We are a university group that studies walking and gesture with several robots at once, and we build our own machines.
We need a small desktop biped robot with arms and a head, at about 50 a year.

1. It walks on level desks and hard floors, in steps of at least 15 mm, and lifts each sole at least 10 mm.
2. It can turn on a smooth desk. Slow, inexact turns will do.
3. It turns its head at least 75 degrees to each side and raises each arm sideways at least 140 degrees from hanging.
4. Standing, it holds 30 g in each hand, at a reach of at least 85 mm from the shoulder. It need not grip.
5. Standing with its arms down, it fits a storage slot 310 mm high, 180 mm wide and 80 mm deep.
6. It weighs no more than 700 g, ready to walk.
7. It walks for 0.35 h on a charge, at an average draw of 9 W.
8. It charges in place from our regulated 10 V, 0.5 A adaptors, which end in a two-pole plug of 2 mm pitch.
9. It takes commands over our Wi-Fi, with every joint set separately.
10. One switch, reached from outside, cuts all drives. Knocks must not work it.
11. It will fall often. A fall from standing onto a desk must not break it.
12. Drives wear out. We must be able to change any of them on the bench with hand tools, without breaking a structural part.
13. We alter limbs between experiments, so a changed part must be on the robot within a week.
14. It is used indoors, in dry rooms up to 30 °C.

# The design

**What one foot has to carry**

The robot is worst off on a single foot. At the 700 g limit it weighs 6.9 N, and most of that passes through one hip, knee and ankle.

I start with the axes. A leg needs roll at hip and ankle to shift the weight, and pitch at hip, knee and ankle to step. That is five a leg; with three an arm and one in the neck it makes 17. A yaw axis in each hip would turn the robot cleanly, but it adds two drives and more leg height. Slow turns are allowed, so the robot turns by sliding its soles.

For the drives I take a metal-geared micro servo of 13.4 g, so 17 weigh 228 g. It stalls at 0.18 N m and has no continuous rating; I allow 55%, or 0.10 N m. A standard-size servo of 40 g would be stronger, but 17 of them weigh 680 g before there is any frame.

The hips stand 28.3 mm each side of the middle. On one foot with the torso level, the standing hip's roll axis holds the whole weight times that lever: 6.87 N x 28.3 mm = 0.19 N m, or 0.13 N m at my design mass of 480 g. Both are over 0.10, so the gait has to help. The legs lean 10 degrees, which, with the standing knee bent, moves the hips 74 mm x sin 10° = 13 mm sideways, past the sole's inner edge at 8.5 mm from the middle. The torso tilts 18 degrees the same way, and the arm on that side swings out.

The tilt lowers the standing hip and bends its knee to between 90 and 98 degrees, close to the end of its travel at 100. With a thigh of 28.5 mm and a shin of 36.4 mm, a knee at 90 degrees is 22 mm off the line from hip to ankle. At 6.9 N that would be 0.15 N m, so the torso also bows 14 degrees to bring the weight forward. For a robot of about 530 g I estimate 0.08 N m left at the hip and 0.09 at the knee, still to be tested. In proportion, the knee reaches 0.10 at about 600 g, so that is my own ceiling.

Speed is no worry. The lifted knee goes from 20 to 74 degrees in half a second, about 110 deg/s, against 500 without load.

An arm held out with 30 g at 98 mm needs 0.029 N m for the load and about 0.02 for itself, so about 0.05 in all.

**One joint, used fourteen times**

A link hung on the servo's horn alone is simple, but in the legs it puts 6.9 N at 19 mm from the horn, which tilts the output by 0.13 N m. So in fourteen joints the servo sits in a cage, and a fork 44 mm wide straddles it. The horn drives one cheek. A 4.7 mm stub on a plate behind the servo carries the other in a 5 mm seat. Once that 0.3 mm of play is taken up, the weight hangs between two supports. Neck and shoulder pitch carry less: with 30 g held out sideways, the shoulder's output is tilted by 0.05 N m + 0.95 N x 18 mm = 0.07 N m. There I accept the servo's own bearing, if it survives the falls.

The horn is pressed between small ribs that stand 0.1 mm into each of its sides, and the centre screw clamps a 1 mm floor onto it, so the drive has no play at the horn. At stall a cheek may pass its whole torque to the bar as a couple on two 2 mm screws 8 mm apart: 0.18 N m / 8 mm = 23 N on each.

The limb lengths follow from this joint. The fork's bar starts 15.4 mm from the axis, because the corners at the cages' short ends sweep up to 14.8 mm. The thigh is one fork root of 21 mm plus half a cage, 7.5 mm. The shin is twice 18.2 mm, so a single bar serves both knee and ankle. The upper arm is two cages end to end, 48.4 mm between axes.

At hip and ankle, roll and pitch axes that meet in a point would need one servo inside the other's frame. I stack them instead, 14.2 mm apart, so that the two pockets share a wall of 1.4 mm. One block then serves as the right hip and, turned over, as the left ankle; its mirror image does the other two.

**A torso 12.8 mm thick**

The torso frame is as thick as a servo is wide, plus 0.4 mm. Neck and shoulder servos slide in from the front. A deep cover closes each face: the battery goes in the chest, the controller board in the back.

Energy first: 9 W for 0.35 h is 3.2 Wh. A two-cell pack of 7.4 V and 0.6 Ah holds 4.4 Wh, which leaves 29% for losses and an early cut-off. All servos stalled take 17 x 0.7 = 11.9 A at 5 V. I split that over two 8 A converters, 6.3 A for the right side and neck and 5.6 A for the left. The pack then gives about 10 A; it is good for 15, behind a 12 A fuse. The rocker switch carries only the gate current of the main transistor, so a small one cuts all drives. It lies in a well 5.1 mm deep in the back. That keeps flat surfaces off it, but the rocker ends only 0.7 mm under the face, where a narrow edge could still reach it. So a printed flap closes the well. Its lid, 2.8 mm thick, rests on the rim all round, and a knock only presses it shut. A fingernail lifts it by a lip at its free end, against a leaf 0.6 mm thick and 12 mm long that springs back.

Flat leads run up the back of each leg, two at the shin and five at the hip, with a loop at each joint and a tie at shin, thigh and hip. Two leads from each arm enter by a side window. The arm loops are long enough to wrap the shoulder's ear with the arm fully raised.

**Making 50 a year that keep changing**

There are 23 printed shapes and 64 printed pieces in a robot. Moulds for 23 shapes make no sense at 50 robots, and they would freeze the limbs that the group wants to alter. So all structure is filament printed. I choose PETG, because warm servos soften PLA. Cheeks and links print flat, with the layers in the plane of the load. Bars and cages are laid so that pockets face up or close with a short bridge. Tapping screws of 2 mm go into 1.6 mm pilots throughout.

Assembly starts at the frame, with its three servos and the hip bars. Legs and arms are built on the bench. Each fork first gets its horn cheek, goes onto the horn and is clamped; then the other cheek closes it. The back goes on with its board, and the 17 plugs are pushed on from the front through the frame's window. The battery is plugged in with the chest lying open, and the head comes last.

To change a servo, I open the chest, pull the plug, cut the ties and take the joint apart. The new lead must be cut, or for an ankle extended, to length and crimped.

**What the brief gets**

- Steps: 20 mm long with 12 mm of lift as planned; to be tested.
- Turning by sliding soles: to be tested. It will depend on the floor.
- Head and arms: met. The travel is 90 degrees each way and 165 outward. The horn's 20 teeth can cost up to 9 degrees at one end, which leaves 81 and 156, against 75 and 140 asked.
- Payload and reach: the torque is enough, at 0.05 of 0.10 N m with the load at 98 mm. With the arm straight out sideways the hand's scoop faces down, so there the load must hang on a thread through the hand's window, up to 89 mm from the shoulder. That and the balance are to be tested.
- Size: met, at 274 x 162 x 72 mm in a slot of 310 x 180 x 80 mm.
- Mass: the design figure is 480 g, but the prints may bring it near 600 g. Both would meet 700 g, but that isn't shown until the prints are summed and weighed. The higher one uses up my margin at the knee, so beyond it the prints need less infill.
- Run time and 9 W: to be tested; the pack has the energy.
- Charging: to be tested on the first board. It takes at least 2 h at 0.3 A. The socket is a JST PH; whether the group's plugs are of that make has to be asked.
- Wi-Fi and separate joints: to be tested. The board has the Wi-Fi module and 17 channels, but the control program is not part of this design.
- Switch: met, as the flap keeps narrow edges off the rocker too. Under 200 N, near forty times the robot's weight, a strip of the lid 13 mm wide bends 200 N x (13 mm)³ / (48 x 1500 N/mm² x 24 mm⁴) = 0.25 mm across the well, and the rocker lies 0.7 mm below. The flap makes the switch a little slower to reach. Lifted 45 degrees, its leaf stretches by 0.6 mm x 0.79 / (2 x 12 mm) = 2%; how often it can do so is to be tested.
- Falls: to be tested. Neck and shoulders, on servo bearings alone, are the weak spots; if they break, they need a second bearing like the other joints. The switch's flap stands 2.8 mm proud of the back, so in a fall backward the torso lands on it first.
- Changing drives: met, with a crimping tool among the hand tools.
- Changed parts within a week: met, as no print needs tooling. Even solid, an upper arm of 74 x 15 x 18.7 mm is 21 cm³, about 2 h of printing at a slow 3 mm³/s.
- 30 °C rooms: missed so far. With all servos held at stall the converters could overheat, and the control program gets no joint angles to notice a stall by. So a thermal cut-out at each converter must switch off the main transistor by itself, and must hold it off even if that cuts its own supply. How it is fed and at what temperature it trips have to be worked out and tested, and the robot sags when it acts.

I accept three more limits. Without power the robot sags, as no joint has a brake. The controller gets no joint angles back. The servo plugs aren't keyed, though a reversed one only swaps pulse and ground.

One point is still open, as the model that follows doesn't have its change yet. It holds up the release:

- heat at the converters

design.py (build123d, millimetres) builds the pieces and their assembly, and ends with product, the parts list, where each made piece names the folder of its shop programs. Its other words: bodies: what moves as one, the first standing still; joins: how the copies of a body hold; joints: a tree, each at 0 in the pose drawn; after: joints that move first; flexible: thin and springy; cables: drawn only; order: each copy with the way it comes from, and how far; show: about six seconds of the product at work; in_place: wound, tied or threaded where it sits; yearly: how many are made in a year; spec: the ratings, loads, sizes and flows of such a product; drives: what moves each axis; tools: tool points with their payload; balances: it walks, flies, swims or balances. Part 1 of 2:

FILE: design.py
"""Desktop biped with 17 micro servos in a printed frame. It faces +x; its left is +y."""

import math

from build123d import *


# Micro servo: an MG90S at the largest sizes of its data sheet, with heights from the underside of its flange
SERVO_L, SERVO_W, SERVO_DEEP = 22.8, 12.4, 18.5
SERVO_OFFSET = 5.6  # from the output to the middle of the case
SERVO_END = SERVO_L / 2 - SERVO_OFFSET
FLANGE_L, FLANGE_T, FLANGE_PITCH = 32.2, 2.5, 28
CASE_TOP, TOWER_TOP = 4.2, 10
TOWER_D, PINION_D, PINION_AT = 11.8, 5.6, 5.8
SPLINE_D, SPLINE_ROOT, SPLINE_TEETH, SPLINE_TOP = 4.8, 4.4, 20, 14
OUTPUT_D, OUTPUT_FOOT, OUTPUT_TAP = 5.4, 4, 6.2
LEAD_EXIT, LEAD_T, LEAD_GAP, LEAD_BEND = 13, 1, 1.1, 3.8  # the flat lead leaves square to the output's end of the case, this far under the flange
OUTPUT_PLAY = 0.05
HORN_FOOT, HORN_TOP, HORN_T = 11, 15.2, 1.6
HORN_HUB, HORN_ROOT, HORN_TIP, HORN_REACH = 7, 5.6, 4, 14
HORN_HOLE, HORN_HOLES = 1, (6, 8, 10, 12)

# Screws and fits
SCREW_D, SCREW_L, SCREW_HEAD, SCREW_HEAD_H = 2, 8, 3.8, 1.7
SHORT_SCREW_L, LONG_SCREW_L, CENTRE_SCREW_L = 6, 10, 6
PILOT, CLEAR, COARSE, HEAD_ROOM = 1.6, 2.2, 2.6, 4.4  # clearance holes: ISO 273 fine and coarse
FIT, LEAD_IN, EDGE_BREAK, LAYER = 0.2, 0.3, 0.4, 0.2
CRUSH, CRUSH_W, CRUSH_AT, HORN_LEAD_IN = 0.1, 2.4, 10.6, 0.6  # crush ribs stand this far into each side of a horn, at its hub and near its tip
HORN_FLOOR = 1  # the centre screw clamps this floor of the link onto the horn

# Cage. Along a joint's axis, sizes count from the middle of its fork.
SEAT = 5
CAGE_L, CAGE_W, CAGE_DEEP, CAGE_R = 36.6, 15, SERVO_DEEP + FIT, 1.5
CAGE_BACK, CAGE_END = SEAT - CAGE_DEEP, CAGE_L / 2 - SERVO_OFFSET
POCKET_L, POCKET_W = 23.8, SERVO_W + 2 * FIT
FLANGE_HOLES = [(-SERVO_OFFSET + k * FLANGE_PITCH / 2, 0) for k in (1, -1)]  # pitch of the MG90S flange
PLATE_T, PLATE_SINK, PLATE_PITCH, CAGE_PILOT_DEEP = 2.4, 1, 30, 7.6
SIGHT_HOLE, PLATE_ASIDE = PLATE_PITCH / 2 - SERVO_OFFSET, 4.6  # the hole at the short end looks onto the lead's loop
PLATE_HOLES = [(SIGHT_HOLE, PLATE_ASIDE), (SIGHT_HOLE - PLATE_PITCH, 0)]  # so that end's screw stands beside it
PLUG_SLOT, LEAD_AT = (3, 8.4), 15  # passes a servo's plug
LEAD_WAY_W, LEAD_WAY_H, LEAD_CHUTE = 4.2, 1.4, 0.4  # the lead loops round in the cage's end and runs under the case to the slot
LEAD_R = (SERVO_DEEP + LEAD_WAY_H / 2 - LEAD_EXIT) / 2
STUB_HOLE, STUB_PLAY, STUB_L, STUB_COLLAR, END_PLAY = 5, 0.3, 3.2, 8, 0.5

# Fork
FORK_W = 44
EAR_T, EAR_W, EAR_R, EAR_HOLE = 4, 12, 2, 5.5
BAR_L = FORK_W - 2 * EAR_T
ROOT, BAR_T, BAR_R = 21, 5.6, 1.2
BAR_AT, BAR_FACE = ROOT - BAR_T / 2, ROOT - BAR_T
EAR_PITCH, EAR_NOTCH, EAR_PILOT_DEEP = 8, 0.7, 7
EAR_SCREWS = [(BAR_AT, k * EAR_PITCH / 2) for k in (1, -1)]
CHANNEL_W, CHANNEL_DEEP = 5.6, 1.2
TONGUE_L = 1.6
EAR_SLOT, EAR_SLOT_AT = (8.4, 4.4), 10.6
LUG_T, LUG_AT, LUG_H = 2.5, 8.6, 4.7  # with the thigh fully raised, the lugs pass just in front of the head of the hip roll's centre screw

# Axes
SOLE_T, CROSS, SHIN, ARM = 2, 14.2, 36.4, 48.4
THIGH = ROOT + CAGE_W / 2
LEG_Y, LEG_X = 28.3, 11.2
ANKLE_ROLL_Z = SOLE_T + ROOT
ANKLE_Z = ANKLE_ROLL_Z + CROSS
KNEE_Z = ANKLE_Z + SHIN
HIP_Z = KNEE_Z + THIGH
HIP_ROLL_Z = HIP_Z + CROSS
SHOULDER_Z, ARM_Y = 205.8, 73.5
ELBOW_Z = SHOULDER_Z - ARM

# Foot and hand
SOLE_L, SOLE_W, SOLE_R, SOLE_AHEAD, SOLE_OUT = 72, 47, 8, 3, 3.7
PALM = [(ROOT - BAR_R, 6), (35.2, 6), (41, 5.4), (46, 3.4), (50.4, 0), (48, -3.4), (43, -0.8), (35.3, -0.8), (30.8, -6), (ROOT - BAR_R, -6)]  # down from the elbow, outward
PALM_WINDOW = [(ROOT + 0.4, 4.2), (37, 4.2), (41, 3), (41, 2.2), (34.3, 1.5), (29.6, -3.4), (ROOT + 0.4, -3.4)]
FINGER_R, HAND_REACH = 1.8, 49.4

# Torso
TORSO_W, TORSO_TOP, TORSO_HEM, TORSO_FOOT, HEM_W = 84.6, 219.5, 144, 139.2, 74.6
FRAME_T, COVER_DEEP, WALL, BEVEL = POCKET_W, 20.7, 1.2, 0.6
TORSO_X = FRAME_T / 2 + COVER_DEEP
FRAME_HEM, FRAME_FOOT_W, SADDLE = 148.5, 72.6, 0.8
SHOULDER_SINK = 1.2  # the flanges of the shoulder servos are let into the frame
SHOULDER_Y = TORSO_W / 2 - SHOULDER_SINK
WAIST_Z, WAIST_H, WAIST_Y, WAIST_RIM, WAIST_HOLE = 175, 13, 29, 2.3, 3.4
WINDOW_W, WINDOW_Z, LOFT_W, LOFT_TOP, WINDOW_R = 48, (145.5, 185.5), 36, 195.5, 2
RELIEFS = [((15.4, 207.5), (7, 17)), *[((s * 30.3, 160.5), (8.5, 12)) for s in (-1, 1)]]  # middle and size
LEAD_GROOVE = (4.6, 8.4)  # wide, deep
CHEST_SCREWS = [(s * y, z) for y, z in ((30, 215.5), (38.2, 158.5)) for s in (-1, 1)]
BACK_SCREWS = [(s * y, z) for y, z in ((30, 215.5), (31, 151.5)) for s in (-1, 1)]
WELL_D, BOSS_D, BOSS_FLOOR, COVER_LAYER = 5.5, 7.8, 3, 0.3
HIP_SCREWS = (-3.6, 3.6)
HIP_KEY, HIP_KEY_H, HIP_KEY_AT = (2.2, 1.2), 2, 3.3  # two tapered keys set each leg straight: width at root and tip
NECK_POST, NECK_POST_Y = (5, 4), 13.5
TOP_OPENING = (14.5, 53)
SIDE_WINDOW, SIDE_WINDOW_X, SIDE_WINDOW_Z = (5, 10), -11, (158.5, 191.5)
VENT, VENT_PITCH, VENT_Z = (2, 14), 5.5, (170.5, 190.5)
PEG_D, PEG_L, PEGS = 3, 2, [(-38, 165.3), (38, 165.3)]

# Head, from the top of the torso
HEAD_W, HEAD_WALL = 49, 1.5
FACE_AT, FACE_R, CHIN_Z = (9, 26.5), 23.5, 4.7
CROWN_AT, CROWN_R, CROWN_EDGE, CROWN_WALL = (-20, -30.7), 85, 8, 3.5
FIN = [(-7.8, 31), (-12.2, 31.4), (-21, 42), (-21, 60)]
NAPE_R, NAPE_X, HEAD_FLOOR_Z, JAW_X = 17.4, -5, 9.8, (6, 8.6)
CREST_W, CREST_X = 22, 18.7
DISC_D, DISC_TOP, DISC_H = 24, 16, 4
EYE_D, EYE_Y, EYE_Z, EYE_X, EYE_RING = 16, 11.2, 25, 27, 1
NECK_BOSS, TOWER_ROOM, BROW_Z = (11, 33), 9.3, (34, 42)

# Electrics
BOARD_W, BOARD_H, BOARD_T, BOARD_R, BOARD_Z = 52, 66, 1.6, 2, 177.5
BOARD_NOTCH, BOARD_WING = (22, 11.8), (76, 26.5)
BOARD_HOLES = [(s * 22.5, v) for v in (29.5, -29.5) for s in (-1, 1)]
BOARD_STAND, BOARD_BOSS = 4.8, 5
PROP_D, PROP_GAP, PROP_PITCH, PROP_Z = 2.4, 0.3, (26.4, 19), 180.5
BOARD_X = -TORSO_X + WALL + BOARD_STAND
BATTERY, BATTERY_Z, BATTERY_R, BATTERY_PLAY = (11, 55, 30), 170.5, 2, 1
PAD, PAD_SQUEEZE = (3, 44, 22), 0.8
BATTERY_X = TORSO_X - WALL - PAD[0] + PAD_SQUEEZE - BATTERY[0] / 2
STRAP_W, STRAP_T, STRAP_BOSS = 8, 2.4, 5.6
STRAP_PITCH = BATTERY[2] + 2 * BATTERY_PLAY + STRAP_BOSS
RIB_T, RIB_H, RIB_L = 1.2, 7, 12
SWITCH_BODY, SWITCH_RIM, SWITCH_Z = (13.4, 8.4, 11), (15, 10.5, 1.6), 148
SWITCH_WELL, SWITCH_SINK = (18, 13), 5.1  # the rocker lies under the face of the back
SWITCH_TAB, SWITCH_PITCH = (0.6, 3.6, 4.5), 7
FLAP_W, FLAP_FOOT, FLAP_SCREWS = 16, 1, [(-25.2, SWITCH_Z + k * 5.5) for k in (1, -1)]
FLAP_SIDE = [(-27.6, 0), (11.2, 0), (13, 1.8), (13, 2.8), (-10.8, 2.8), (-10.8, 0.6), (-22.8, 0.6), (-22.8, FLAP_FOOT), (-27.6, FLAP_FOOT)]  # a lid with a lip, a thin leaf and a foot
PIN_PITCH, PIN_W, PIN_HOLE, PIN_TAIL = 2.54, 0.64, 1, 3  # servo headers: 2.54 mm pin strips
HEADER_Y, HEADER_LOW, HEADER_PITCH, HEADER_H, HEADER_PIN = 18.5, -24.5, 3.7, 2.5, 6
SERVO_PLUG, CONTACT_GRIP = (7.9, 2.6, 14), 0.04
XT_PITCH, XT_PIN, XT_TAIL, XT_HOLE = 5, 2, 1.6, 1.8  # battery: XT30
XT_BODY, XT_WALL, XT_KEY, XT_NOSE, XT_GRIP = (10.2, 5.2, 10.7), 0.6, 1.5, 6, 6
PH_PITCH, PH_W, PH_HOLE, PH_BODY, PH_WALL, PH_OFFSET, PH_MATED = 2, 0.5, 0.75, (5.9, 4.5, 6), 0.5, 0.55, 8  # switch and mains adaptor: JST PH
BATTERY_SOCKET, SWITCH_SOCKET, CHARGE_SOCKET = (7.6, -17.3), (-15.6, -29.2), (-32, 28)
POWER_WIRE, SWITCH_WIRE = 2.2, 1.2  # 18 and 26 AWG
TIE_W, TIE_T, TIE_HEAD = 2.5, 0.8, (3, 4.2, 4.2)
PLUG_X = BOARD_X + BOARD_T + HEADER_H + SERVO_PLUG[2]

LOW = (Align.CENTER, Align.CENTER, Align.MIN)
FLIP = Rot(180, 0, 0)


def cage_outline(nose=CAGE_R):
    with BuildSketch() as outline:
        with Locations((-SERVO_OFFSET, 0)):
            Rectangle(CAGE_L, CAGE_W)
        fillet(vertices().group_by(Axis.X)[0], CAGE_R)
        fillet(vertices().group_by(Axis.X)[-1], nose)
    return outline.sketch


def lead_room(width):
    """Where a servo's lead loops round at the case's end and runs back under it."""
    floor, turn = SEAT - SERVO_DEEP - LEAD_WAY_H, LEAD_R + LEAD_WAY_H / 2
    with BuildPart() as room:
        with BuildSketch(Plane.XZ):
            with Locations((0, floor)):
                Rectangle(SERVO_END + turn, 2 * turn, align=(Align.MIN, Align.MIN))
                fillet(vertices().group_by(Axis.X)[-1], LEAD_R)
                Rectangle(LEAD_AT, LEAD_WAY_H, align=(Align.MAX, Align.MIN))
        extrude(amount=width / 2, both=True)
    return room.part


def cage(nose=CAGE_R):
    """A servo's cage about its joint: the output looks along +z, the short end along +x."""
    with BuildPart() as part:
        with BuildSketch(Plane.XY.offset(CAGE_BACK)):
            add(cage_outline(nose))
        extrude(amount=CAGE_DEEP)
        with BuildSketch(Plane.XY.offset(CAGE_BACK)):
            with Locations((-SERVO_OFFSET, 0)):
                Rectangle(POCKET_L, POCKET_W)
            chamfer(vertices().group_by(Axis.X)[0], BEVEL)  # shortens the bridge of a cage that is printed on end
        extrude(amount=CAGE_DEEP, mode=Mode.SUBTRACT)
        chamfer(faces().sort_by(Axis.Z)[-1].inner_wires()[0].edges().filter_by(Axis.X), LEAD_IN)
        with BuildSketch(Plane.XY.offset(CAGE_BACK)):  # the lead's root slides down this chute as the servo goes in
            Rectangle(POCKET_L / 2 - SERVO_OFFSET + LEAD_CHUTE, LEAD_WAY_W, align=(Align.MIN, Align.CENTER))
        extrude(amount=CAGE_DEEP, mode=Mode.SUBTRACT)
        add(lead_room(LEAD_WAY_W), mode=Mode.SUBTRACT)
        pilots = {(x, k * y) for x, y in PLATE_HOLES for k in (1, -1)}  # on both sides, so that one plate serves left and right
        with Locations(*[Pos(x, y, SEAT) for x, y in FLANGE_HOLES], *[Pos(x, y, CAGE_BACK) * FLIP for x, y in sorted(pilots)]):
            Hole(PILOT / 2, CAGE_PILOT_DEEP)
    return part.part


def horn_outline(arms, grow=0):
    with BuildSketch() as outline:
        with PolarLocations(0, arms):
            tip = HORN_REACH - HORN_TIP / 2
            Polygon((0, -HORN_ROOT / 2 - grow), (tip, -HORN_TIP / 2 - grow), (tip, HORN_TIP / 2 + grow), (0, HORN_ROOT / 2 + grow), align=None)
        with PolarLocations(tip, arms):
            Circle(HORN_TIP / 2 + grow)
        Circle(HORN_HUB / 2 + grow)
    return outline.sketch


def horn_pocket(arms, deep):
    """A horn's seat, with its floor at z = 0: a flared mouth, and crush ribs that leave the horn no play."""
    with BuildPart() as room:
        with BuildSketch():
            add(horn_outline(arms, FIT))
            with Locations((0, 0), (CRUSH_AT, 0), (-CRUSH_AT, 0)):
                Rectangle(CRUSH_W, EAR_W, mode=Mode.SUBTRACT)
            add(horn_outline(arms, -CRUSH))
        extrude(amount=-deep)
        loft([Pos(0, 0, rise - deep) * horn_outline(arms, HORN_LEAD_IN - CRUSH - rise) for rise in (0, HORN_LEAD_IN)], ruled=True)
    return room.part


def spline_outline():
    with BuildSketch() as outline:
        Polygon(*[Vector((SPLINE_D, SPLINE_ROOT)[k % 2] / 2, 0).rotate(Axis.Z, 180 * k / SPLINE_TEETH) for k in range(2 * SPLINE_TEETH)], align=None)
    return outline.sketch


def channel_outline(fit=0):
    """The groove along the inner face of a fork's bar."""
    half, floor = CHANNEL_W / 2 - fit, CHANNEL_DEEP - fit
    with BuildSketch() as outline:
        Polygon((BAR_FACE, -half), (BAR_FACE + floor, floor - half), (BAR_FACE + floor, half - floor), (BAR_FACE, half), align=None)
        if fit:
            Rectangle(2 * ROOT, CHANNEL_W - CHANNEL_DEEP, mode=Mode.INTERSECT)
    return outline.sketch


def bar_outline():
    with BuildSketch() as outline:
        with Locations((BAR_AT, 0)):
            Rectangle(BAR_T, EAR_W)
        fillet(vertices().group_by(Axis.X)[0], BAR_R)
        chamfer(vertices().group_by(Axis.X)[-1], BEVEL)
        add(channel_outline(), mode=Mode.SUBTRACT)
    return outline.sketch


def ear_pilots(length=BAR_L):
    """Where the two ears' screws enter the ends of a bar."""
    return [Location((x, y, k * length / 2), (90 - 90 * k, 0, 0)) for x, y in EAR_SCREWS for k in (1, -1)]


def ear_outline():
    end = ROOT - FIT
    with BuildSketch() as outline:
        Rectangle(end, EAR_W, align=(Align.MIN, Align.CENTER))
        fillet(vertices().group_by(Axis.X)[-1], EAR_R)
        Circle(EAR_W / 2)
        with Locations((end + EAR_R * 1.5 - EAR_NOTCH, 0)):
            Circle(EAR_R * 1.5, mode=Mode.SUBTRACT)
        with Locations(*EAR_SCREWS):
            Circle(CLEAR / 2, mode=Mode.SUBTRACT)
    return outline.sketch


def shin_outline():
    with BuildSketch() as outline:
        with Locations((SHIN / 2, 0)):
            SlotCenterToCenter(SHIN, EAR_W)
        with Locations(*EAR_SCREWS):
            Circle(CLEAR / 2, mode=Mode.SUBTRACT)
    return outline.sketch


def cheek_blank(outline, way):
    """A cheek on the output side (way = 1) or the far side (-1), with a tongue that finds the bar's channel."""
    inner, outermost = Plane.XY.offset(way * BAR_L / 2), -1 if way > 0 else 0
    with BuildPart() as part:
        extrude(inner * outline, EAR_T, dir=(0, 0, way))
        chamfer(faces().sort_by(Axis.Z)[outermost].outer_wire().edges(), LEAD_IN)
        extrude(inner * channel_outline(FIT), TONGUE_L, dir=(0, 0, -way))
        chamfer(edges().group_by(Axis.Z)[-1 - outermost].sort_by(Axis.X)[1:], LEAD_IN)
    return part.part


def horn_side(outline, axes):
    """At each axis the horn is pressed into its pocket, and the centre screw clamps the cheek onto it."""
    head_seat = SEAT + HORN_TOP + HORN_FLOOR
    with BuildPart() as part:
        add(cheek_blank(outline, 1))
        with Locations((0, 0, SEAT + HORN_TOP)), Locations(*axes):
            add(horn_pocket(1, SEAT + HORN_TOP - BAR_L / 2), mode=Mode.SUBTRACT)
        with Locations((0, 0, FORK_W / 2)), Locations(*axes):  # the hole has a floor for the screw's head
            CounterBoreHole(CLEAR / 2, EAR_HOLE / 2, FORK_W / 2 - head_seat)
        for layers, length in ((1, EAR_HOLE), (2, CLEAR)):  # that floor starts as two crossed bridges
            with BuildSketch(Plane.XY.offset(head_seat)):
                with Locations(*axes):
                    Rectangle(length, CLEAR)
            extrude(amount=-layers * LAYER, mode=Mode.SUBTRACT)
    return part.part


def idler_side(outline, axes):
    """A blind seat for the stub at each axis, and a slot for the leads."""
    inner = Plane.XY.offset(-BAR_L / 2)
    with BuildPart() as part:
        add(cheek_blank(outline, -1))
        with Locations(inner), Locations(*axes):
            CounterSinkHole(STUB_HOLE / 2, STUB_HOLE / 2 + LEAD_IN, STUB_L, 90)
        with BuildSketch(inner):
            with Locations(axes[-1]), Locations((EAR_SLOT_AT, 0)):
                RectangleRounded(*EAR_SLOT, BAR_R)
        extrude(amount=-EAR_T, mode=Mode.SUBTRACT)
    return part.part


SHIN_AXES = [Location(), Location((SHIN, 0, 0), (0, 0, 180))]


def make_horn_ear():
    return horn_side(ear_outline(), SHIN_AXES[:1])


def make_idler_ear():
    return idler_side(ear_outline(), SHIN_AXES[:1])


def make_shin_horn_link():
    return horn_side(shin_outline(), SHIN_AXES)


def make_shin_idler_link():
    return idler_side(shin_outline(), SHIN_AXES)


def make_idler_plate():
    back = Plane.XY.offset(CAGE_BACK - PLATE_T).reverse()
    with BuildPart() as part:
        extrude(Plane.XY.offset(CAGE_BACK) * cage_outline(), PLATE_T, dir=(0, 0, -1))
        chamfer(edges().group_by(Axis.Z)[-1], EDGE_BREAK)  # the seam to the cage
        with BuildSketch(back):  # collar and stub carry the fork's far side
            Circle(STUB_COLLAR / 2)
        extrude(amount=BAR_L / 2 - END_PLAY + CAGE_BACK - PLATE_T)
        with BuildSketch(Plane.XY.offset(END_PLAY - BAR_L / 2)):
            Circle((STUB_HOLE - STUB_PLAY) / 2)
        extrude(amount=-STUB_L)
        chamfer(edges().sort_by(Axis.Z)[0], LEAD_IN)
        with Locations(*[Location((x, y, CAGE_BACK - PLATE_T), (180, 0, 0)) for x, y in PLATE_HOLES]):
            CounterBoreHole(CLEAR / 2, HEAD_ROOM / 2, PLATE_SINK)
        with BuildSketch(Plane.XY.offset(CAGE_BACK)):
            with Locations((-LEAD_AT, 0)):
                Rectangle(*PLUG_SLOT)
            with Locations((SIGHT_HOLE, 0)):
                Circle(CLEAR / 2)
        extrude(amount=-PLATE_T, mode=Mode.SUBTRACT)
        add(lead_room(LEAD_WAY_W), mode=Mode.SUBTRACT)
    return part.part


def make_shin_bar():
    with BuildPart() as part:
        extrude(bar_outline(), BAR_L / 2, both=True)
        with Locations(*ear_pilots()):
            Hole(PILOT / 2, EAR_PILOT_DEEP)
    return part.part


def hip_keys(deep):
    """The keys under the frame's foot, along a hip bar's back."""
    root, tip = HIP_KEY
    with BuildSketch() as outline:
        with Locations(*[Location((ROOT, k * HIP_KEY_AT), 90) for k in (1, -1)]):
            Trapezoid(root, deep, math.degrees(math.atan2(HIP_KEY_H, (root - tip) / 2)), align=(Align.CENTER, Align.MIN))
    return outline.sketch


def make_hip_bar():
    with BuildPart() as part:
        add(make_shin_bar())
        extrude(hip_keys(HIP_KEY_H + FIT), FRAME_T / 2 + FIT, both=True, mode=Mode.SUBTRACT)
        with Locations(*[Location((BAR_FACE, 0, z), (0, -90, 0)) for z in HIP_SCREWS]):
            CounterBoreHole(CLEAR / 2, HEAD_ROOM / 2, BAR_T - BOSS_FLOOR)
    return part.part


def make_shoulder_bar():
    floor = ARM_Y - SHOULDER_Y - HORN_TOP  # from the roll axis to the face of the pitch servo's horn
    with BuildPart() as part:
        add(make_shin_bar())
        with BuildSketch(Plane.YZ.offset(floor)):
            Rectangle(CHANNEL_W, 2 * (HORN_REACH + FIT))  # floor over the horn
        extrude(amount=BAR_FACE - floor)
        with Locations(Plane((floor, 0, 0), x_dir=(0, 0, 1), z_dir=(-1, 0, 0))):
            add(horn_pocket(2, ROOT - floor), mode=Mode.SUBTRACT)
        with Locations(Location((BAR_FACE, 0, 0), (0, -90, 0))):
            CounterBoreHole(CLEAR / 2, HEAD_ROOM / 2, floor - HORN_FLOOR - BAR_FACE)
    return part.part


CAGE_MID = SEAT - CAGE_DEEP / 2
LUG_SCREWS = [CAGE_MID + k * EAR_PITCH / 2 for k in (1, -1)]


def make_thigh_cross():
    across = Plane((0, 0, CAGE_MID), x_dir=(1, 0, 0), z_dir=(0, 1, 0))
    with BuildPart() as part:
        add(make_shin_bar())
        extrude(across * bar_outline(), LUG_AT - FIT / 2, both=True)
        with Locations(across), Locations(*ear_pilots(2 * LUG_AT - FIT)):
            Hole(PILOT / 2, SCREW_L - LUG_T + 1)
    return part.part


def make_left_knee_cage():
    """The thigh stands on its +y side."""
    with BuildPart() as part:
        add(cage())
        with BuildSketch(Plane.XY.offset(CAGE_BACK)):
            with Locations(*[(k * (LUG_AT + LUG_T / 2), (CAGE_W + LUG_H) / 2) for k in (1, -1)]):
                Rectangle(LUG_T, LUG_H)
            chamfer(vertices().group_by(Axis.Y)[-1], LEAD_IN)
        extrude(amount=CAGE_DEEP)
        with Locations(*[Location((0, THIGH - BAR_AT, z), (0, 90, 0)) for z in LUG_SCREWS]):
            Hole(CLEAR / 2)
    return part.part


def make_right_knee_cage():
    with BuildPart() as part:
        add(mirror(make_left_knee_cage(), Plane.XZ, mode=Mode.PRIVATE))
    return part.part


def make_upper_arm():
    with BuildPart() as part:
        with Locations(Location(), Location((-ARM, 0, 0), (0, 0, 180))):
            add(cage())
        with BuildSketch(Plane.XY.offset(CAGE_BACK)):
            with Locations((-ARM / 2, 0)):
                Rectangle(ARM - CAGE_L - 2 * SERVO_OFFSET + 2 * CAGE_R, CAGE_W)
        extrude(amount=CAGE_DEEP)
    return part.part


def make_cross_block_a():
    """Right hip and left ankle: the roll cage about x, and under it the pitch cage."""
    roll, pitch = Plane((0, 0, 0), x_dir=(0, 1, 0), z_dir=(1, 0, 0)), Plane((LEG_X, 0, -CROSS), x_dir=(1, 0, 0), z_dir=(0, -1, 0))
    corner, tangent = CAGE_END - CAGE_R, Vector(CAGE_END - CAGE_R, CAGE_W / 2 - CAGE_R) + Vector(CAGE_R, 0).rotate(Axis.Z, 45)
    with BuildPart() as part:
        with Locations(roll):
            add(cage())
        with Locations(pitch):
            add(cage(EDGE_BREAK))
        with BuildSketch(roll.offset(CAGE_BACK)):  # the roll cage ends flush with the pitch cage's back
            Polygon((corner, -CAGE_W / 2), (-CAGE_BACK, -CAGE_W / 2), (-CAGE_BACK, tangent.Y + tangent.X + CAGE_BACK), tangent, (corner, tangent.Y), align=None)
        extrude(amount=CAGE_DEEP)
    return part.part


def make_cross_block_b():
    """Left hip and right ankle."""
    with BuildPart() as part:
        add(mirror(make_cross_block_a(), Plane.XZ, mode=Mode.PRIVATE))
    return part.part


def make_hand():
    with BuildPart() as part:
        with BuildSketch():
            Polygon(*PALM[::-1], align=None)
            fillet(vertices().sort_by(Axis.X)[-2:], FINGER_R)
            add(bar_outline())
            Polygon(*PALM_WINDOW[::-1], align=None, mode=Mode.SUBTRACT)
        extrude(amount=BAR_L / 2, both=True)
        with Locations(*ear_pilots()):
            Hole(PILOT / 2, EAR_PILOT_DEEP)
    return part.part


def make_right_foot():
    fork = Plane((0, 0, ANKLE_ROLL_Z), x_dir=(0, 0, -1), z_dir=(1, 0, 0))
    with BuildPart() as part:
        with BuildSketch():
            with Locations((SOLE_AHEAD, -SOLE_OUT)):
                RectangleRounded(SOLE_L, SOLE_W, SOLE_R)
        extrude(amount=SOLE_T)
        chamfer(edges().group_by(Axis.Z)[0], LEAD_IN)
        with BuildSketch(Plane.XY.offset(SOLE_T)):
            Rectangle(BAR_L, EAR_W)
        extrude(amount=BEVEL)
        with Locations(fork):
            add(make_shin_bar())
    return part.part


def make_left_foot():
    with BuildPart() as part:
        add(mirror(make_right_foot(), Plane.XZ, mode=Mode.PRIVATE))
    return part.part


def span(width, low, high, radius=0):
    """A rectangle about the robot's middle, between two heights."""
    with BuildSketch() as outline:
        with Locations((0, (low + high) / 2)):
            Rectangle(width, high - low)
        if radius:
            fillet(vertices(), radius)
    return outline.sketch


def make_torso_frame():
    hip_seat = HIP_ROLL_Z + ROOT
    with BuildPart() as part:
        with BuildSketch(Plane.YZ):
            add(span(TORSO_W, FRAME_HEM, TORSO_TOP))
            add(span(FRAME_FOOT_W, hip_seat - SADDLE, FRAME_HEM))
        extrude(amount=FRAME_T / 2, both=True)
        chamfer([edge for edge in edges().group_by(Axis.X)[0] if edge.center().Z > WAIST_Z], BEVEL)  # the seam to the back cover
        with BuildSketch(Plane.YZ):
            add(span(4 * LEG_Y - FRAME_FOOT_W, hip_seat - SADDLE, TORSO_FOOT))
            add(span(WINDOW_W, *WINDOW_Z, WINDOW_R))
            add(span(LOFT_W, WINDOW_Z[0], LOFT_TOP, WINDOW_R))
            for side in (-1, 1):
                with Locations((side * SHOULDER_Y, SHOULDER_Z - SERVO_OFFSET)):
                    Rectangle(2 * CAGE_DEEP, POCKET_L)
                with Locations((side * TORSO_W / 2, SHOULDER_Z - SERVO_OFFSET)):
                    Rectangle(2 * SHOULDER_SINK, FLANGE_L + 2 * FIT)
                with Locations((side * TORSO_W / 2, WAIST_Z)):
                    Rectangle(TORSO_W - 2 * WAIST_Y, WAIST_H)
                with Locations((side * LEG_Y, hip_seat - SADDLE)):
                    Rectangle(EAR_W + 2 * FIT, 2 * SADDLE)
            with Locations((-SERVO_OFFSET, TORSO_TOP)):
                Rectangle(POCKET_L, 2 * CAGE_DEEP)
            for middle, size in RELIEFS:
                with Locations(middle):
                    RectangleRounded(*size, WINDOW_R)
            with Locations(*sorted({*CHEST_SCREWS, *BACK_SCREWS})):
                Circle(PILOT / 2)
            with Locations(PEGS[0]):
                Circle(PEG_D / 2)
            with Locations(PEGS[1]):
                SlotCenterToCenter(1, PEG_D)
        extrude(amount=FRAME_T / 2, both=True, mode=Mode.SUBTRACT)
        with BuildSketch(Plane.YZ):
            with Locations(*[Location((side * LEG_Y, HIP_ROLL_Z), 90) for side in (-1, 1)]):
                add(hip_keys(HIP_KEY_H))
            with Locations((NECK_POST_Y, TORSO_TOP + NECK_POST[1])):
                Rectangle(NECK_POST[0], NECK_POST[1] + BEVEL, align=(Align.CENTER, Align.MAX))
        extrude(amount=FRAME_T / 2, both=True)
        with BuildSketch(Plane.YZ.offset(FRAME_T / 2)):  # ways for the leads of shoulders, neck and legs
            with Locations((0, SHOULDER_Z - LEAD_AT)):
                Rectangle(2 * (SHOULDER_Y - CAGE_DEEP), LEAD_GROOVE[0])
            with Locations((-LEAD_AT, LOFT_TOP)):
                Rectangle(LEAD_GROOVE[0], 2 * (TORSO_TOP - CAGE_DEEP - LOFT_TOP))
            with Locations(*[(side * HEADER_Y, TORSO_FOOT) for side in (-1, 1)]):
                Rectangle(LEAD_GROOVE[0], 2 * (WINDOW_Z[0] - TORSO_FOOT))
        extrude(amount=-LEAD_GROOVE[1], mode=Mode.SUBTRACT)
        with Locations(*[JOINTS[name].case for name in TORSO_JOINTS]):
            add(lead_room(FRAME_T), mode=Mode.SUBTRACT)
        with Locations(*[JOINTS[name].case * Pos(x, y, SEAT) for name in TORSO_JOINTS for x, y in FLANGE_HOLES]):
            Hole(PILOT / 2, SCREW_L - FLANGE_T + 1)
        with Locations(*[Location((x, side * LEG_Y, hip_seat), (180, 0, 0)) for x in HIP_SCREWS for side in (-1, 1)]):
            Hole(PILOT / 2, LONG_SCREW_L - BOSS_FLOOR + 1)
    return part.part


def torso_outline(inset=0):
    with BuildSketch() as outline:
        add(span(TORSO_W - 2 * inset, TORSO_HEM + inset, TORSO_TOP - inset))
        add(span(HEM_W - 2 * inset, TORSO_FOOT + inset, TORSO_TOP - inset))
    return outline.sketch


def cover(way, screws):
    """A tray on the frame's front (way = 1) or back (-1), with a well for each screw and two pegs that locate it."""
    rim, along = Plane.YZ.offset(way * FRAME_T / 2), (way, 0, 0)
    with BuildPart() as part:
        extrude(rim * torso_outline(), COVER_DEEP, dir=along)
        chamfer(faces().sort_by(Axis.X)[-1 if way > 0 else 0].edges(), BEVEL)
        with BuildSketch(rim):
            add(torso_outline(WALL))
            with Locations(*screws):
                Circle(BOSS_D / 2, mode=Mode.SUBTRACT)
            with Locations(*[(y + math.copysign(PEG_D / 2, y), z - way * PEG_D / 2) for y, z in PEGS]):
                Rectangle(2 * PEG_D, 2 * PEG_D, mode=Mode.SUBTRACT)
        extrude(amount=COVER_DEEP - WALL, dir=along, mode=Mode.SUBTRACT)
        with Locations(*[Location((way * TORSO_X, y, z), (0, way * 90, 0)) for y, z in screws]):
            CounterBoreHole(COARSE / 2, WELL_D / 2, COVER_DEEP - BOSS_FLOOR)
        for layers, length in ((1, WELL_D), (2, COARSE)):  # each well's floor starts as two crossed bridges
            with BuildSketch(rim.offset(way * BOSS_FLOOR)):
                with Locations(*screws):
                    Rectangle(length, COARSE)
            extrude(amount=-layers * COVER_LAYER, dir=along, mode=Mode.SUBTRACT)
        with BuildSketch(rim):
            with Locations(*PEGS):
                Circle((PEG_D - STUB_PLAY) / 2)
        extrude(amount=-PEG_L, dir=along)
        chamfer(edges().group_by(Axis.X)[0 if way > 0 else -1], LEAD_IN)
    return part.part


STRAP_SCREWS = [(0, BATTERY_Z + k * STRAP_PITCH / 2) for k in (1, -1)]
STRAP_X = BATTERY_X - BATTERY[0] / 2


def make_chest_cover():
    floor = Plane.YZ.offset(TORSO_X - WALL)
    with BuildPart() as part:
        add(cover(1, CHEST_SCREWS))
        with BuildSketch(floor):  # ribs stiffen the face and cradle the battery
            with Locations((0, BATTERY_Z)):
                with GridLocations(BATTERY[1] + 2 * BATTERY_PLAY + RIB_T, 0, 2, 1):
                    Rectangle(RIB_T, RIB_L)
                with GridLocations(0, BATTERY[2] + 2 * BATTERY_PLAY + RIB_T, 1, 2):
                    Rectangle(TORSO_W - WALL, RIB_T)
            add(span(RIB_T, STRAP_SCREWS[0][1], TORSO_TOP - WALL))
        extrude(amount=-RIB_H)
        with BuildSketch(floor):
            with Locations(*STRAP_SCREWS):
                Circle(STRAP_BOSS / 2)
        extrude(amount=STRAP_X - TORSO_X + WALL)
        with Locations(*[Location((STRAP_X, y, z), (0, -90, 0)) for y, z in STRAP_SCREWS]):
            Hole(PILOT / 2, TORSO_X - WALL - STRAP_X)
    return part.part


def make_back_cover():
    outside, rim = Plane.YZ.offset(-TORSO_X), -FRAME_T / 2
    waists = [(side * (TORSO_W / 2 + WAIST_Y) / 2, WAIST_Z) for side in (-1, 1)]
    with BuildPart() as part:
        add(cover(-1, BACK_SCREWS))
        with BuildSketch(outside.offset(WALL)):
            with Locations(*[(y - math.copysign(WALL / 2, y), z) for y, z in waists]):
                Rectangle(TORSO_W / 2 - WAIST_Y + WALL, WAIST_H + 2 * WALL)
        extrude(amount=COVER_DEEP - WALL)
        with BuildSketch(outside):
            with Locations(*waists):
                Rectangle(TORSO_W / 2 - WAIST_Y, WAIST_H)
        extrude(amount=COVER_DEEP - WAIST_RIM, mode=Mode.SUBTRACT)
        with Locations(Plane.YZ.offset(rim)), Locations(*waists):
            Hole(WAIST_HOLE / 2, WAIST_RIM)
        with BuildSketch(Plane.XY.offset(TORSO_TOP)):
            with Locations((rim - TOP_OPENING[0] / 2, 0)):
                Rectangle(*TOP_OPENING)
        extrude(amount=-WALL, mode=Mode.SUBTRACT)
        for side in (-1, 1):
            with BuildSketch(Plane.XZ.offset(side * TORSO_W / 2)):
                with Locations(*[(SIDE_WINDOW_X, z) for z in SIDE_WINDOW_Z]):
                    RectangleRounded(*SIDE_WINDOW, EAR_R)
            extrude(amount=-side * WALL, mode=Mode.SUBTRACT)
        with BuildSketch(outside.offset(WALL)):  # a well guards the switch, a KCD11 rocker, against knocks
            add(span(SWITCH_WELL[0] + 2 * WALL, TORSO_FOOT + WALL, SWITCH_Z + SWITCH_WELL[1] / 2 + WALL))
        extrude(amount=SWITCH_SINK)
        for size, deep in ((SWITCH_WELL, SWITCH_SINK), ([side + 2 * FIT for side in SWITCH_BODY[:2]], SWITCH_SINK + WALL)):
            with BuildSketch(outside):
                with Locations((0, SWITCH_Z)):
                    Rectangle(*size)
            extrude(amount=deep, mode=Mode.SUBTRACT)
        with BuildSketch(outside):  # vents, and the cut-out of the charge socket
            with Locations(*[(0, z) for z in VENT_Z]), GridLocations(VENT_PITCH, 0, 9, 1):
                SlotOverall(VENT[1], VENT[0], rotation=90)
            with Locations((CHARGE_SOCKET[0], BOARD_Z + CHARGE_SOCKET[1] + PH_OFFSET)):
                Rectangle(PH_BODY[0] + 4 * FIT, PH_BODY[1] + 4 * FIT)
        extrude(amount=WALL, mode=Mode.SUBTRACT)
        with BuildSketch(outside.offset(WALL)):
            with Locations(*[(y, BOARD_Z + v) for y, v in BOARD_HOLES]):
                Circle(BOARD_BOSS / 2)
        extrude(amount=BOARD_STAND)
        with BuildSketch(outside.offset(WALL)):  # pressed by a thumb, the wall comes to rest on the board
            with Locations((0, PROP_Z)), GridLocations(*PROP_PITCH, 2, 3):
                Circle(PROP_D / 2)
            with Locations(*FLAP_SCREWS):
                Circle(BOARD_BOSS / 2)
        extrude(amount=BOARD_STAND - PROP_GAP)
        with Locations(*[Location((BOARD_X, y, BOARD_Z + v), (0, 90, 0)) for y, v in BOARD_HOLES]):
            Hole(PILOT / 2, BOARD_STAND + WALL / 2)
        with Locations(*[Location((-TORSO_X, y, z), (0, -90, 0)) for y, z in FLAP_SCREWS]):
            Hole(PILOT / 2, SHORT_SCREW_L)
    return part.part


def make_battery_strap():
    with BuildPart() as part:
        with BuildSketch():
            SlotCenterToCenter(STRAP_PITCH, STRAP_W)
            with GridLocations(STRAP_PITCH, 0, 2, 1):
                Circle(CLEAR / 2, mode=Mode.SUBTRACT)
        extrude(amount=STRAP_T)
    return part.part


def make_switch_flap():
    """Its lid rests on the rim of the switch's well, so that a knock can't push it in; a finger lifts it against the thin leaf."""
    with BuildPart() as part:
        with BuildSketch(Plane.XZ):
            Polygon(*FLAP_SIDE, align=None)
        extrude(amount=FLAP_W / 2, both=True)
        with Locations(*[(y, z - SWITCH_Z, FLAP_FOOT) for y, z in FLAP_SCREWS]):
            Hole(CLEAR / 2, FLAP_FOOT)
    return part.part


def crown(inset, side_inset):
    """The helmet's top: an arc from brow to fins, with round shoulders."""
    x, z = CROWN_AT
    with BuildPart() as part:
        with BuildSketch(Plane.YZ.offset(x)):
            add(span(HEAD_W - 2 * side_inset, z + CROWN_EDGE, z + CROWN_R - inset))
            fillet(vertices().group_by(Axis.Y)[-1], CROWN_EDGE - side_inset)
        revolve(axis=Axis((x, 0, z), (0, 1, 0)))
    return part.part.rotate(Axis((x, 0, z), (0, 1, 0)), 180)


def make_head():
    x, z = FACE_AT
    chin = x + math.sqrt(FACE_R**2 - (z - CHIN_Z) ** 2)
    nape = z - math.sqrt(NAPE_R**2 - (x - NAPE_X) ** 2)
    brow = Vector(x, z) + Vector(FACE_R, 0).rotate(Axis.Z, 50)
    front, back = EYE_X - EYE_RING - HEAD_WALL, x - NAPE_R + HEAD_WALL
    with BuildPart() as room:
        with BuildSketch(Plane.XZ):
            with Locations(FACE_AT):
                Circle(FACE_R - HEAD_WALL)
            Polygon((x, FIN[0][1]), (EYE_X, FIN[0][1]), (EYE_X, FIN[-1][1]), (-CROWN_R / 2, FIN[-1][1]), (-CROWN_R / 2, FIN[0][1]), align=None)
            Polygon((back, z), (NAPE_X + HEAD_WALL, nape), (NAPE_X + HEAD_WALL, HEAD_FLOOR_Z + HEAD_WALL), (JAW_X[0] + HEAD_WALL, HEAD_FLOOR_Z + HEAD_WALL),
                    (JAW_X[1] + HEAD_WALL, CHIN_Z + HEAD_WALL), (front, CHIN_Z + HEAD_WALL), (front, BROW_Z[0]), (CREST_X - HEAD_WALL, BROW_Z[1]),
                    (x, FIN[-1][1]), (-CROWN_R / 2, FIN[-1][1]), (-CROWN_R / 2, FIN[0][1]), (back, FIN[0][1]), align=None, mode=Mode.INTERSECT)
        extrude(amount=HEAD_W, both=True)
        add(crown(CROWN_WALL, HEAD_WALL), mode=Mode.INTERSECT)
        Cylinder(TOWER_ROOM + HEAD_WALL, TOWER_TOP + 2 * FIT + HEAD_WALL, align=LOW, mode=Mode.SUBTRACT)
    with BuildPart() as part:
        with BuildSketch(Plane.XZ):
            with BuildLine():
                Polyline((NAPE_X, nape), (NAPE_X, HEAD_FLOOR_Z), (JAW_X[0], HEAD_FLOOR_Z), (JAW_X[1], CHIN_Z), (chin, CHIN_Z))
                ThreePointArc((chin, CHIN_Z), (x + FACE_R, z), brow)
                Polyline(brow, (brow.X, FIN[-1][1]), *FIN[::-1])
                ThreePointArc(FIN[0], (x - NAPE_R, z), (NAPE_X, nape))
            make_face()
            fillet([v for v in vertices() if abs(v.Y - HEAD_FLOOR_Z) < FIT], EAR_R)
        extrude(amount=HEAD_W, both=True)
        add(crown(0, 0), mode=Mode.INTERSECT)
        add(room.part, mode=Mode.SUBTRACT)
        Cylinder(TOWER_ROOM, TOWER_TOP + 2 * FIT, align=LOW, mode=Mode.SUBTRACT)  # the jaw turns round the servo's gear tower
        with BuildSketch(Plane.XY.offset(FIN[0][1])):
            with Locations((CREST_X, 0)):
                Rectangle(CROWN_R, CREST_W, align=(Align.MAX, Align.CENTER))
        extrude(amount=CROWN_R, mode=Mode.SUBTRACT)
        with Locations(*[Location((x, side * HEAD_W / 2, z), (-90 * side, 0, 0)) for side in (-1, 1)]):
            Cone(DISC_D / 2, DISC_TOP / 2, DISC_H, align=LOW)
            with Locations((0, 0, -HEAD_WALL)):
                Cone(DISC_D / 2 - BEVEL, DISC_TOP / 2 - BEVEL, DISC_H, align=LOW, mode=Mode.SUBTRACT)
        eyes = [(side * EYE_Y, EYE_Z) for side in (-1, 1)]
        with BuildSketch(Plane.YZ.offset(EYE_X)):
            with Locations(*eyes):
                Circle(EYE_D / 2)
        extrude(amount=FACE_R, mode=Mode.SUBTRACT)
        with BuildSketch(Plane.YZ.offset(EYE_X)):
            with Locations(*eyes):
                Circle(EYE_D / 2)
                Circle(EYE_D / 2 - EYE_RING, mode=Mode.SUBTRACT)
        extrude(amount=-EYE_RING, mode=Mode.SUBTRACT)
        with BuildSketch(Plane.XY.offset(HEAD_FLOOR_Z + HEAD_WALL / 2)):  # seat of the neck's horn
            with Locations((HEAD_WALL / 2, 0)):
                RectangleRounded(*NECK_BOSS, EAR_R)
        extrude(amount=HORN_TOP + HORN_FLOOR - HEAD_FLOOR_Z - HEAD_WALL / 2)
        with Locations(Location((0, 0, HORN_TOP), (0, 0, 90))):
            add(horn_pocket(2, HORN_TOP - HEAD_FLOOR_Z), mode=Mode.SUBTRACT)
        with Locations((0, 0, HORN_TOP + HORN_FLOOR)):
            Hole(CLEAR / 2, HORN_FLOOR)
    return part.part


def make_controller_board():
    with BuildPart() as part:
        with BuildSketch():
            Rectangle(BOARD_W, BOARD_H)
            with Locations((0, (BOARD_H - BOARD_WING[1]) / 2)):
                Rectangle(*BOARD_WING)
            with Locations((0, (BOARD_NOTCH[1] - BOARD_H) / 2)):
                Rectangle(*BOARD_NOTCH, mode=Mode.SUBTRACT)
            fillet(vertices(), BOARD_R)
            with Locations(*BOARD_HOLES):
                Circle(CLEAR / 2, mode=Mode.SUBTRACT)
            with Locations(*HEADERS.values()), GridLocations(PIN_PITCH, 0, 3, 1):
                Circle(PIN_HOLE / 2, mode=Mode.SUBTRACT)
            with Locations(BATTERY_SOCKET), GridLocations(XT_PITCH, 0, 2, 1):
                Circle(XT_HOLE / 2, mode=Mode.SUBTRACT)
            with Locations(SWITCH_SOCKET, CHARGE_SOCKET), GridLocations(PH_PITCH, 0, 2, 1):
                Circle(PH_HOLE / 2, mode=Mode.SUBTRACT)
        extrude(amount=BOARD_T)
    return part.part


# Bought pieces


def make_servo_case():
    with BuildPart() as part:
        with BuildSketch(Plane.XY.offset(-SERVO_DEEP)):
            with Locations((-SERVO_OFFSET, 0)):
                RectangleRounded(SERVO_L, SERVO_W, BEVEL)
        extrude(amount=SERVO_DEEP + CASE_TOP)
        with BuildSketch():
            with Locations((-SERVO_OFFSET, 0)):
                RectangleRounded(FLANGE_L, SERVO_W, BEVEL)
            with Locations(*FLANGE_HOLES):
                Circle(CLEAR / 2, mode=Mode.SUBTRACT)
        extrude(amount=FLANGE_T)
        with BuildSketch(Plane.XY.offset(CASE_TOP)):
            Circle(TOWER_D / 2)
            with Locations((-PINION_AT / 2, 0)):
                SlotCenterToCenter(PINION_AT, PINION_D)
        extrude(amount=TOWER_TOP - CASE_TOP)
        with Locations((0, 0, TOWER_TOP)):
            Hole((OUTPUT_D + OUTPUT_PLAY) / 2, TOWER_TOP - OUTPUT_FOOT)
    return part.part


def make_servo_output():
    with BuildPart() as part:
        with Locations((0, 0, OUTPUT_FOOT)):
            Cylinder(OUTPUT_D / 2, HORN_FOOT - OUTPUT_FOOT, align=LOW)
        extrude(Plane.XY.offset(HORN_FOOT) * spline_outline(), SPLINE_TOP - HORN_FOOT)
        with Locations((0, 0, SPLINE_TOP)):
            Hole(SCREW_D / 2, OUTPUT_TAP)
    return part.part


def horn(arms):
    with BuildPart() as part:
        extrude(Plane.XY.offset(HORN_TOP - HORN_T) * horn_outline(arms), HORN_T)
        with Locations((0, 0, HORN_FOOT)):
            Cylinder(HORN_HUB / 2, HORN_TOP - HORN_FOOT, align=LOW)
        extrude(Plane.XY.offset(HORN_FOOT) * spline_outline(), SPLINE_TOP - HORN_FOOT, mode=Mode.SUBTRACT)
        Hole(CLEAR / 2, HORN_TOP)
        for radius in HORN_HOLES:
            with PolarLocations(radius, arms):
                Hole(HORN_HOLE / 2, HORN_TOP)
    return part.part


def make_single_horn():
    return horn(1)


def make_double_horn():
    return horn(2)


def pan_screw(length, head, height, point):
    with BuildPart() as part:
        with BuildSketch(Plane.XZ):
            Polygon((0, -length), (SCREW_D / 2 - point / 2, -length), (SCREW_D / 2, point - length), (SCREW_D / 2, 0), (head / 2, 0), (head / 2, height), (0, height), align=None)
            fillet(vertices().group_by(Axis.Y)[-1].sort_by(Axis.X)[-1], height / 2)
        revolve(axis=Axis.Z)
        with BuildSketch(Plane.XY.offset(height)):
            with PolarLocations(0, 2, angular_range=180):
                Rectangle(head / 2, head / 8)
        extrude(amount=-height / 2, mode=Mode.SUBTRACT)
    return part.part


def make_screw():
    return pan_screw(SCREW_L, SCREW_HEAD, SCREW_HEAD_H, 1.6)


def make_short_screw():
    return pan_screw(SHORT_SCREW_L, SCREW_HEAD, SCREW_HEAD_H, 1.6)


def make_long_screw():
    return pan_screw(LONG_SCREW_L, SCREW_HEAD, SCREW_HEAD_H, 1.6)


def make_centre_screw():
    return pan_screw(CENTRE_SCREW_L, 4, 1.6, 0.3)


def make_battery():
    with BuildPart() as part:
        Box(*BATTERY)
        fillet(edges().filter_by(Axis.Y), BATTERY_R)
    return part.part


def make_foam_pad():
    with BuildPart() as part:
        Box(*PAD)
    return part.part


def make_rocker_switch():
    length, width, deep = SWITCH_BODY
    with BuildPart() as part:
        Box(*SWITCH_RIM, align=LOW)
        with BuildSketch():
            Rectangle(length, width)
        extrude(amount=-deep)
        with BuildSketch(Plane.XZ):
            Polygon((-5, SWITCH_RIM[2]), (5, SWITCH_RIM[2]), (5, 4.4), (0, 2.8), (-5, 2.2), align=None)
        extrude(amount=3, both=True)
        with BuildSketch(Plane.XZ):  # two barbs behind the panel
            for k in (1, -1):
                Polygon(*[(k * length / 2, -WALL), (k * length / 2, -3 * WALL), (k * (length / 2 + 0.6), -WALL)][::k], align=None)
        extrude(amount=2, both=True)
        with Locations((0, 0, -deep - SWITCH_TAB[2])), GridLocations(SWITCH_PITCH, 0, 2, 1):
            Box(*SWITCH_TAB, align=LOW)
    return part.part


def make_servo_header():
    with BuildPart() as part:
        Box(3 * PIN_PITCH, PIN_PITCH, HEADER_H, align=LOW)
        with Locations((0, 0, -PIN_TAIL)), GridLocations(PIN_PITCH, 0, 3, 1):
            Box(PIN_W, PIN_W, PIN_TAIL + HEADER_H + HEADER_PIN, align=LOW)
    return part.part


def make_servo_plug():
    with BuildPart() as part:
        Box(*SERVO_PLUG, align=LOW)
        chamfer(edges().filter_by(Axis.Z).group_by(Axis.Y)[-1], BEVEL)  # an open pin strip doesn't key on these; turned round, a plug only swaps pulse and ground
        with GridLocations(PIN_PITCH, 0, 3, 1):
            Box(PIN_W - CONTACT_GRIP, PIN_W, HEADER_PIN + 1, align=LOW, mode=Mode.SUBTRACT)
    return part.part


def xt_outline(inset=0):
    """The section of an XT30: two cut corners at the minus end key it."""
    with BuildSketch() as outline:
        Rectangle(XT_BODY[0] - 2 * inset, XT_BODY[1] - 2 * inset)
        chamfer(vertices().group_by(Axis.X)[-1], XT_KEY - inset / 2)
    return outline.sketch


def make_power_header():
    floor = XT_BODY[2] - XT_NOSE
    with BuildPart() as part:
        extrude(xt_outline(), XT_BODY[2])
        extrude(Pos(0, 0, floor) * xt_outline(XT_WALL), XT_NOSE, mode=Mode.SUBTRACT)
        with Locations((0, 0, floor)), GridLocations(XT_PITCH, 0, 2, 1):
            Cylinder(XT_PIN / 2, XT_NOSE - 1, align=LOW)
        with Locations((0, 0, -PIN_TAIL)), GridLocations(XT_PITCH, 0, 2, 1):
            Cylinder(XT_TAIL / 2, PIN_TAIL, align=LOW)
    return part.part


def make_power_plug():
    with BuildPart() as part:
        extrude(xt_outline(), XT_GRIP)
        extrude(xt_outline(XT_WALL + FIT / 2), FIT - XT_NOSE)
        with Locations((0, 0, -XT_NOSE)), GridLocations(XT_PITCH, 0, 2, 1):
            Cylinder((XT_PIN - CONTACT_GRIP) / 2, XT_NOSE, align=LOW, mode=Mode.SUBTRACT)
    return part.part


def ph_socket():
    length, width, height = PH_BODY
    with BuildPart() as part:
        with Locations((0, -PH_OFFSET)):
            Box(*PH_BODY, align=LOW)
        with Locations((0, -PH_OFFSET, height / 4)):
            Box(length - 2 * PH_WALL, width - 2 * PH_WALL, height, align=LOW, mode=Mode.SUBTRACT)
        with Locations((0, 0, -PIN_TAIL)), GridLocations(PH_PITCH, 0, 2, 1):
            Box(PH_W, PH_W, PIN_TAIL + height - 1, align=LOW)
    return part.part


def make_charge_socket():
    return ph_socket()


def make_switch_socket():
    return ph_socket()

def make_switch_plug():
    length, width, height = PH_BODY
    with BuildPart() as part:
        with Locations((0, -PH_OFFSET, height)):
            Box(length, width, PH_MATED - height, align=LOW)
        with Locations((0, -PH_OFFSET, height / 3)):
            Box(length - 2 * PH_WALL - FIT, width - 2 * PH_WALL - FIT, height * 2 / 3, align=LOW)
        with GridLocations(PH_PITCH, 0, 2, 1):
            Box(PH_W - CONTACT_GRIP, PH_W, height, align=LOW, mode=Mode.SUBTRACT)
    return part.part


def cable_tie(leads):
    """As drawn tight through an idler ear's slot, round its rail and the leads that run beside it along z."""
    near, far = EAR_SLOT[1] / 2, EAR_W / 2 + leads * LEAD_GAP
    with BuildPart() as part:
        with BuildSketch():
            with Locations(((near + far) / 2, 0)):
                RectangleRounded(far - near + 2 * TIE_T, EAR_T + 2 * TIE_T, TIE_T)
                Rectangle(far - near, EAR_T, mode=Mode.SUBTRACT)
        extrude(amount=TIE_W / 2, both=True)
        with Locations((far + TIE_HEAD[0] / 2, 0, 0)):
            Box(*TIE_HEAD)
    return part.part


def make_two_lead_tie():
    return cable_tie(2)


def make_three_lead_tie():
    return cable_tie(3)


def make_five_lead_tie():
    return cable_tie(5)


class Joint:
    """One servo axis. out: where the output looks; short: the case's short end; root: from the axis to the fork's bar."""

    def __init__(self, on, moves, at, out, short, root, axis, travel):
        self.on, self.moves, self.at, self.out, self.root, self.axis, self.travel = on, moves, at, Vector(out), Vector(root), axis, travel
        self.case, self.fork = Plane(at, x_dir=short, z_dir=out).location, Plane(at, x_dir=root, z_dir=out).location


AHEAD, BACK, UP, DOWN = (1, 0, 0), (-1, 0, 0), (0, 0, 1), (0, 0, -1)
SIDES = {"right": -1, "left": 1}
# Positive: head to the left, limbs forward or outward, knee bent, toes up, outer edge of the sole up.
JOINTS = {"neck": Joint("torso", "head", (0, 0, TORSO_TOP - SEAT), UP, (0, 1, 0), (0, 1, 0), UP, (-90, 90))}
for hand, s in SIDES.items():
    outward, inward, roll, swing = (0, s, 0), (0, -s, 0), (s, 0, 0), (0, -1, 0)
    JOINTS |= {
        f"{hand} shoulder pitch": Joint("torso", f"{hand} shoulder", (0, s * (SHOULDER_Y - SEAT), SHOULDER_Z), outward, UP, AHEAD, swing, (-45, 135)),
        f"{hand} shoulder roll": Joint(f"{hand} shoulder", f"{hand} upper arm", (0, s * ARM_Y, SHOULDER_Z), AHEAD, UP, inward, roll, (-15, 165)),
        f"{hand} elbow": Joint(f"{hand} upper arm", f"{hand} hand", (0, s * ARM_Y, ELBOW_Z), AHEAD, DOWN, DOWN, roll, (-90, 90)),
        f"{hand} hip roll": Joint("torso", f"{hand} hip", (0, s * LEG_Y, HIP_ROLL_Z), AHEAD, inward, UP, roll, (-60, 40)),
        f"{hand} hip pitch": Joint(f"{hand} hip", f"{hand} thigh", (LEG_X, s * LEG_Y, HIP_Z), outward, AHEAD, DOWN, swing, (-30, 110)),
        f"{hand} knee": Joint(f"{hand} thigh", f"{hand} shin", (LEG_X, s * LEG_Y, KNEE_Z), outward, BACK, DOWN, (0, 1, 0), (-40, 100)),
        f"{hand} ankle pitch": Joint(f"{hand} shin", f"{hand} ankle", (LEG_X, s * LEG_Y, ANKLE_Z), outward, AHEAD, UP, swing, (-40, 100)),
        f"{hand} ankle roll": Joint(f"{hand} ankle", f"{hand} foot", (0, s * LEG_Y, ANKLE_ROLL_Z), AHEAD, inward, DOWN, roll, (-67, 40)),
    }


def both(*kinds):
    return [f"{hand} {kind}" for kind in kinds for hand in SIDES]


TORSO_JOINTS = ["neck", *both("shoulder pitch")]  # carried by the servo alone
EARED = both("shoulder roll", "elbow", "hip roll", "hip pitch", "ankle roll")  # forks with two single ears
FORKS = EARED + both("knee")  # the shin's links serve knee and ankle
CAGED = FORKS + both("ankle pitch")
SERVOS = CAGED + TORSO_JOINTS
BOARD = Plane((BOARD_X, 0, BOARD_Z), x_dir=(0, 1, 0), z_dir=AHEAD).location
ROWS = ["ankle roll", "ankle pitch", "knee", "hip pitch", "hip roll", "elbow", "shoulder roll", "shoulder pitch"]  # of the headers, from below
HEADERS = {f"{hand} {kind}": (s * HEADER_Y, HEADER_LOW + k * HEADER_PITCH) for hand, s in SIDES.items() for k, kind in enumerate(ROWS)}
HEADERS["neck"] = (-HEADER_Y, HEADER_LOW + len(ROWS) * HEADER_PITCH)

# Cable ties: the link that carries each; the middle of its ear's slot, with x toward the leads and z along them; which tie.
IDLER_AT = (BAR_L + EAR_T) / 2
TIES = {}
for hand, s in SIDES.items():
    TIES |= {
        f"{hand} knee": (f"{hand} shin", Plane((LEG_X, s * (LEG_Y - IDLER_AT), ANKLE_Z + EAR_SLOT_AT), x_dir=BACK, z_dir=UP), "Two lead tie"),
        f"{hand} hip pitch": (f"{hand} thigh", Plane((LEG_X, s * (LEG_Y - IDLER_AT), HIP_Z - EAR_SLOT_AT), x_dir=BACK, z_dir=UP), "Three lead tie"),
        f"{hand} hip roll": ("torso", Plane((-IDLER_AT, s * LEG_Y, HIP_ROLL_Z + EAR_SLOT_AT), x_dir=(0, -s, 0), z_dir=UP), "Five lead tie"),
        f"{hand} shoulder roll": (f"{hand} shoulder", Plane((-IDLER_AT, s * (ARM_Y - EAR_SLOT_AT), SHOULDER_Z), x_dir=DOWN, z_dir=(0, -s, 0)), "Two lead tie"),
    }

# The loops of an arm are long enough to wrap the end of the shoulder's idler ear when the arm is fully raised.
# Each lead's first loop, from its servo to the next tie: link, x, distance from the middle, z, direction
LOOPS = {
    "ankle roll": [("ankle", -24, 36, 26.5, (-0.2, -1, 0.5)), ("ankle", -21, 15, 33.5, (0.5, -1, 0)), ("ankle", -5, 6, 31.5, (1, 0, 0.2))],
    "ankle pitch": [("ankle", -7, 3.5, 31.5, (0.2, -0.3, -0.9)), ("ankle", 2, 3.5, 28.5, (0.8, 0.1, 1))],
    "knee": [("thigh", 18, 3.5, 73.5, (-1, 0, 0)), ("thigh", 5, 3.8, 76.5, (-0.8, 0.3, 0.6))],
    "hip pitch": [("hip", -12, 3.5, 104.5, (-1, 0, 0)), ("hip", -24, 12, 108.5, (-0.2, 0.6, 0.8))],
    "hip roll": [("hip", -28, 36, 109.5, (-0.3, -0.8, -0.5)), ("hip", -25, 19, 109.5, (0.5, -0.6, 0.6))],
    "elbow": [("upper arm", -28, 66, 173.5, (-0.7, -0.4, 1)), ("upper arm", -28, 76, 183.5, (0.5, 1, 0.1)), ("upper arm", -20, 77, 192.5, (0.4, -0.7, 0.7))],
    "shoulder roll": [("upper arm", -25, 76, 188.5, (-1, 0.4, 0.1)), ("upper arm", -31, 77, 198, (0.3, -0.6, 0.9))],
    "shoulder pitch": [("torso", 1.5, 12, 184.5, (0.3, 0, -1))],
    "neck": [("torso", 2.5, 15, 186, (0.2, 0.2, -1))],
}


def case_body(name):
    """The link that carries a joint's servo; its horn turns with the other."""
    joint = JOINTS[name]
    return joint.moves if name in both("shoulder roll", "hip roll", "ankle pitch") else joint.on


def fork_body(name):
    joint = JOINTS[name]
    return joint.on if case_body(name) == joint.moves else joint.moves
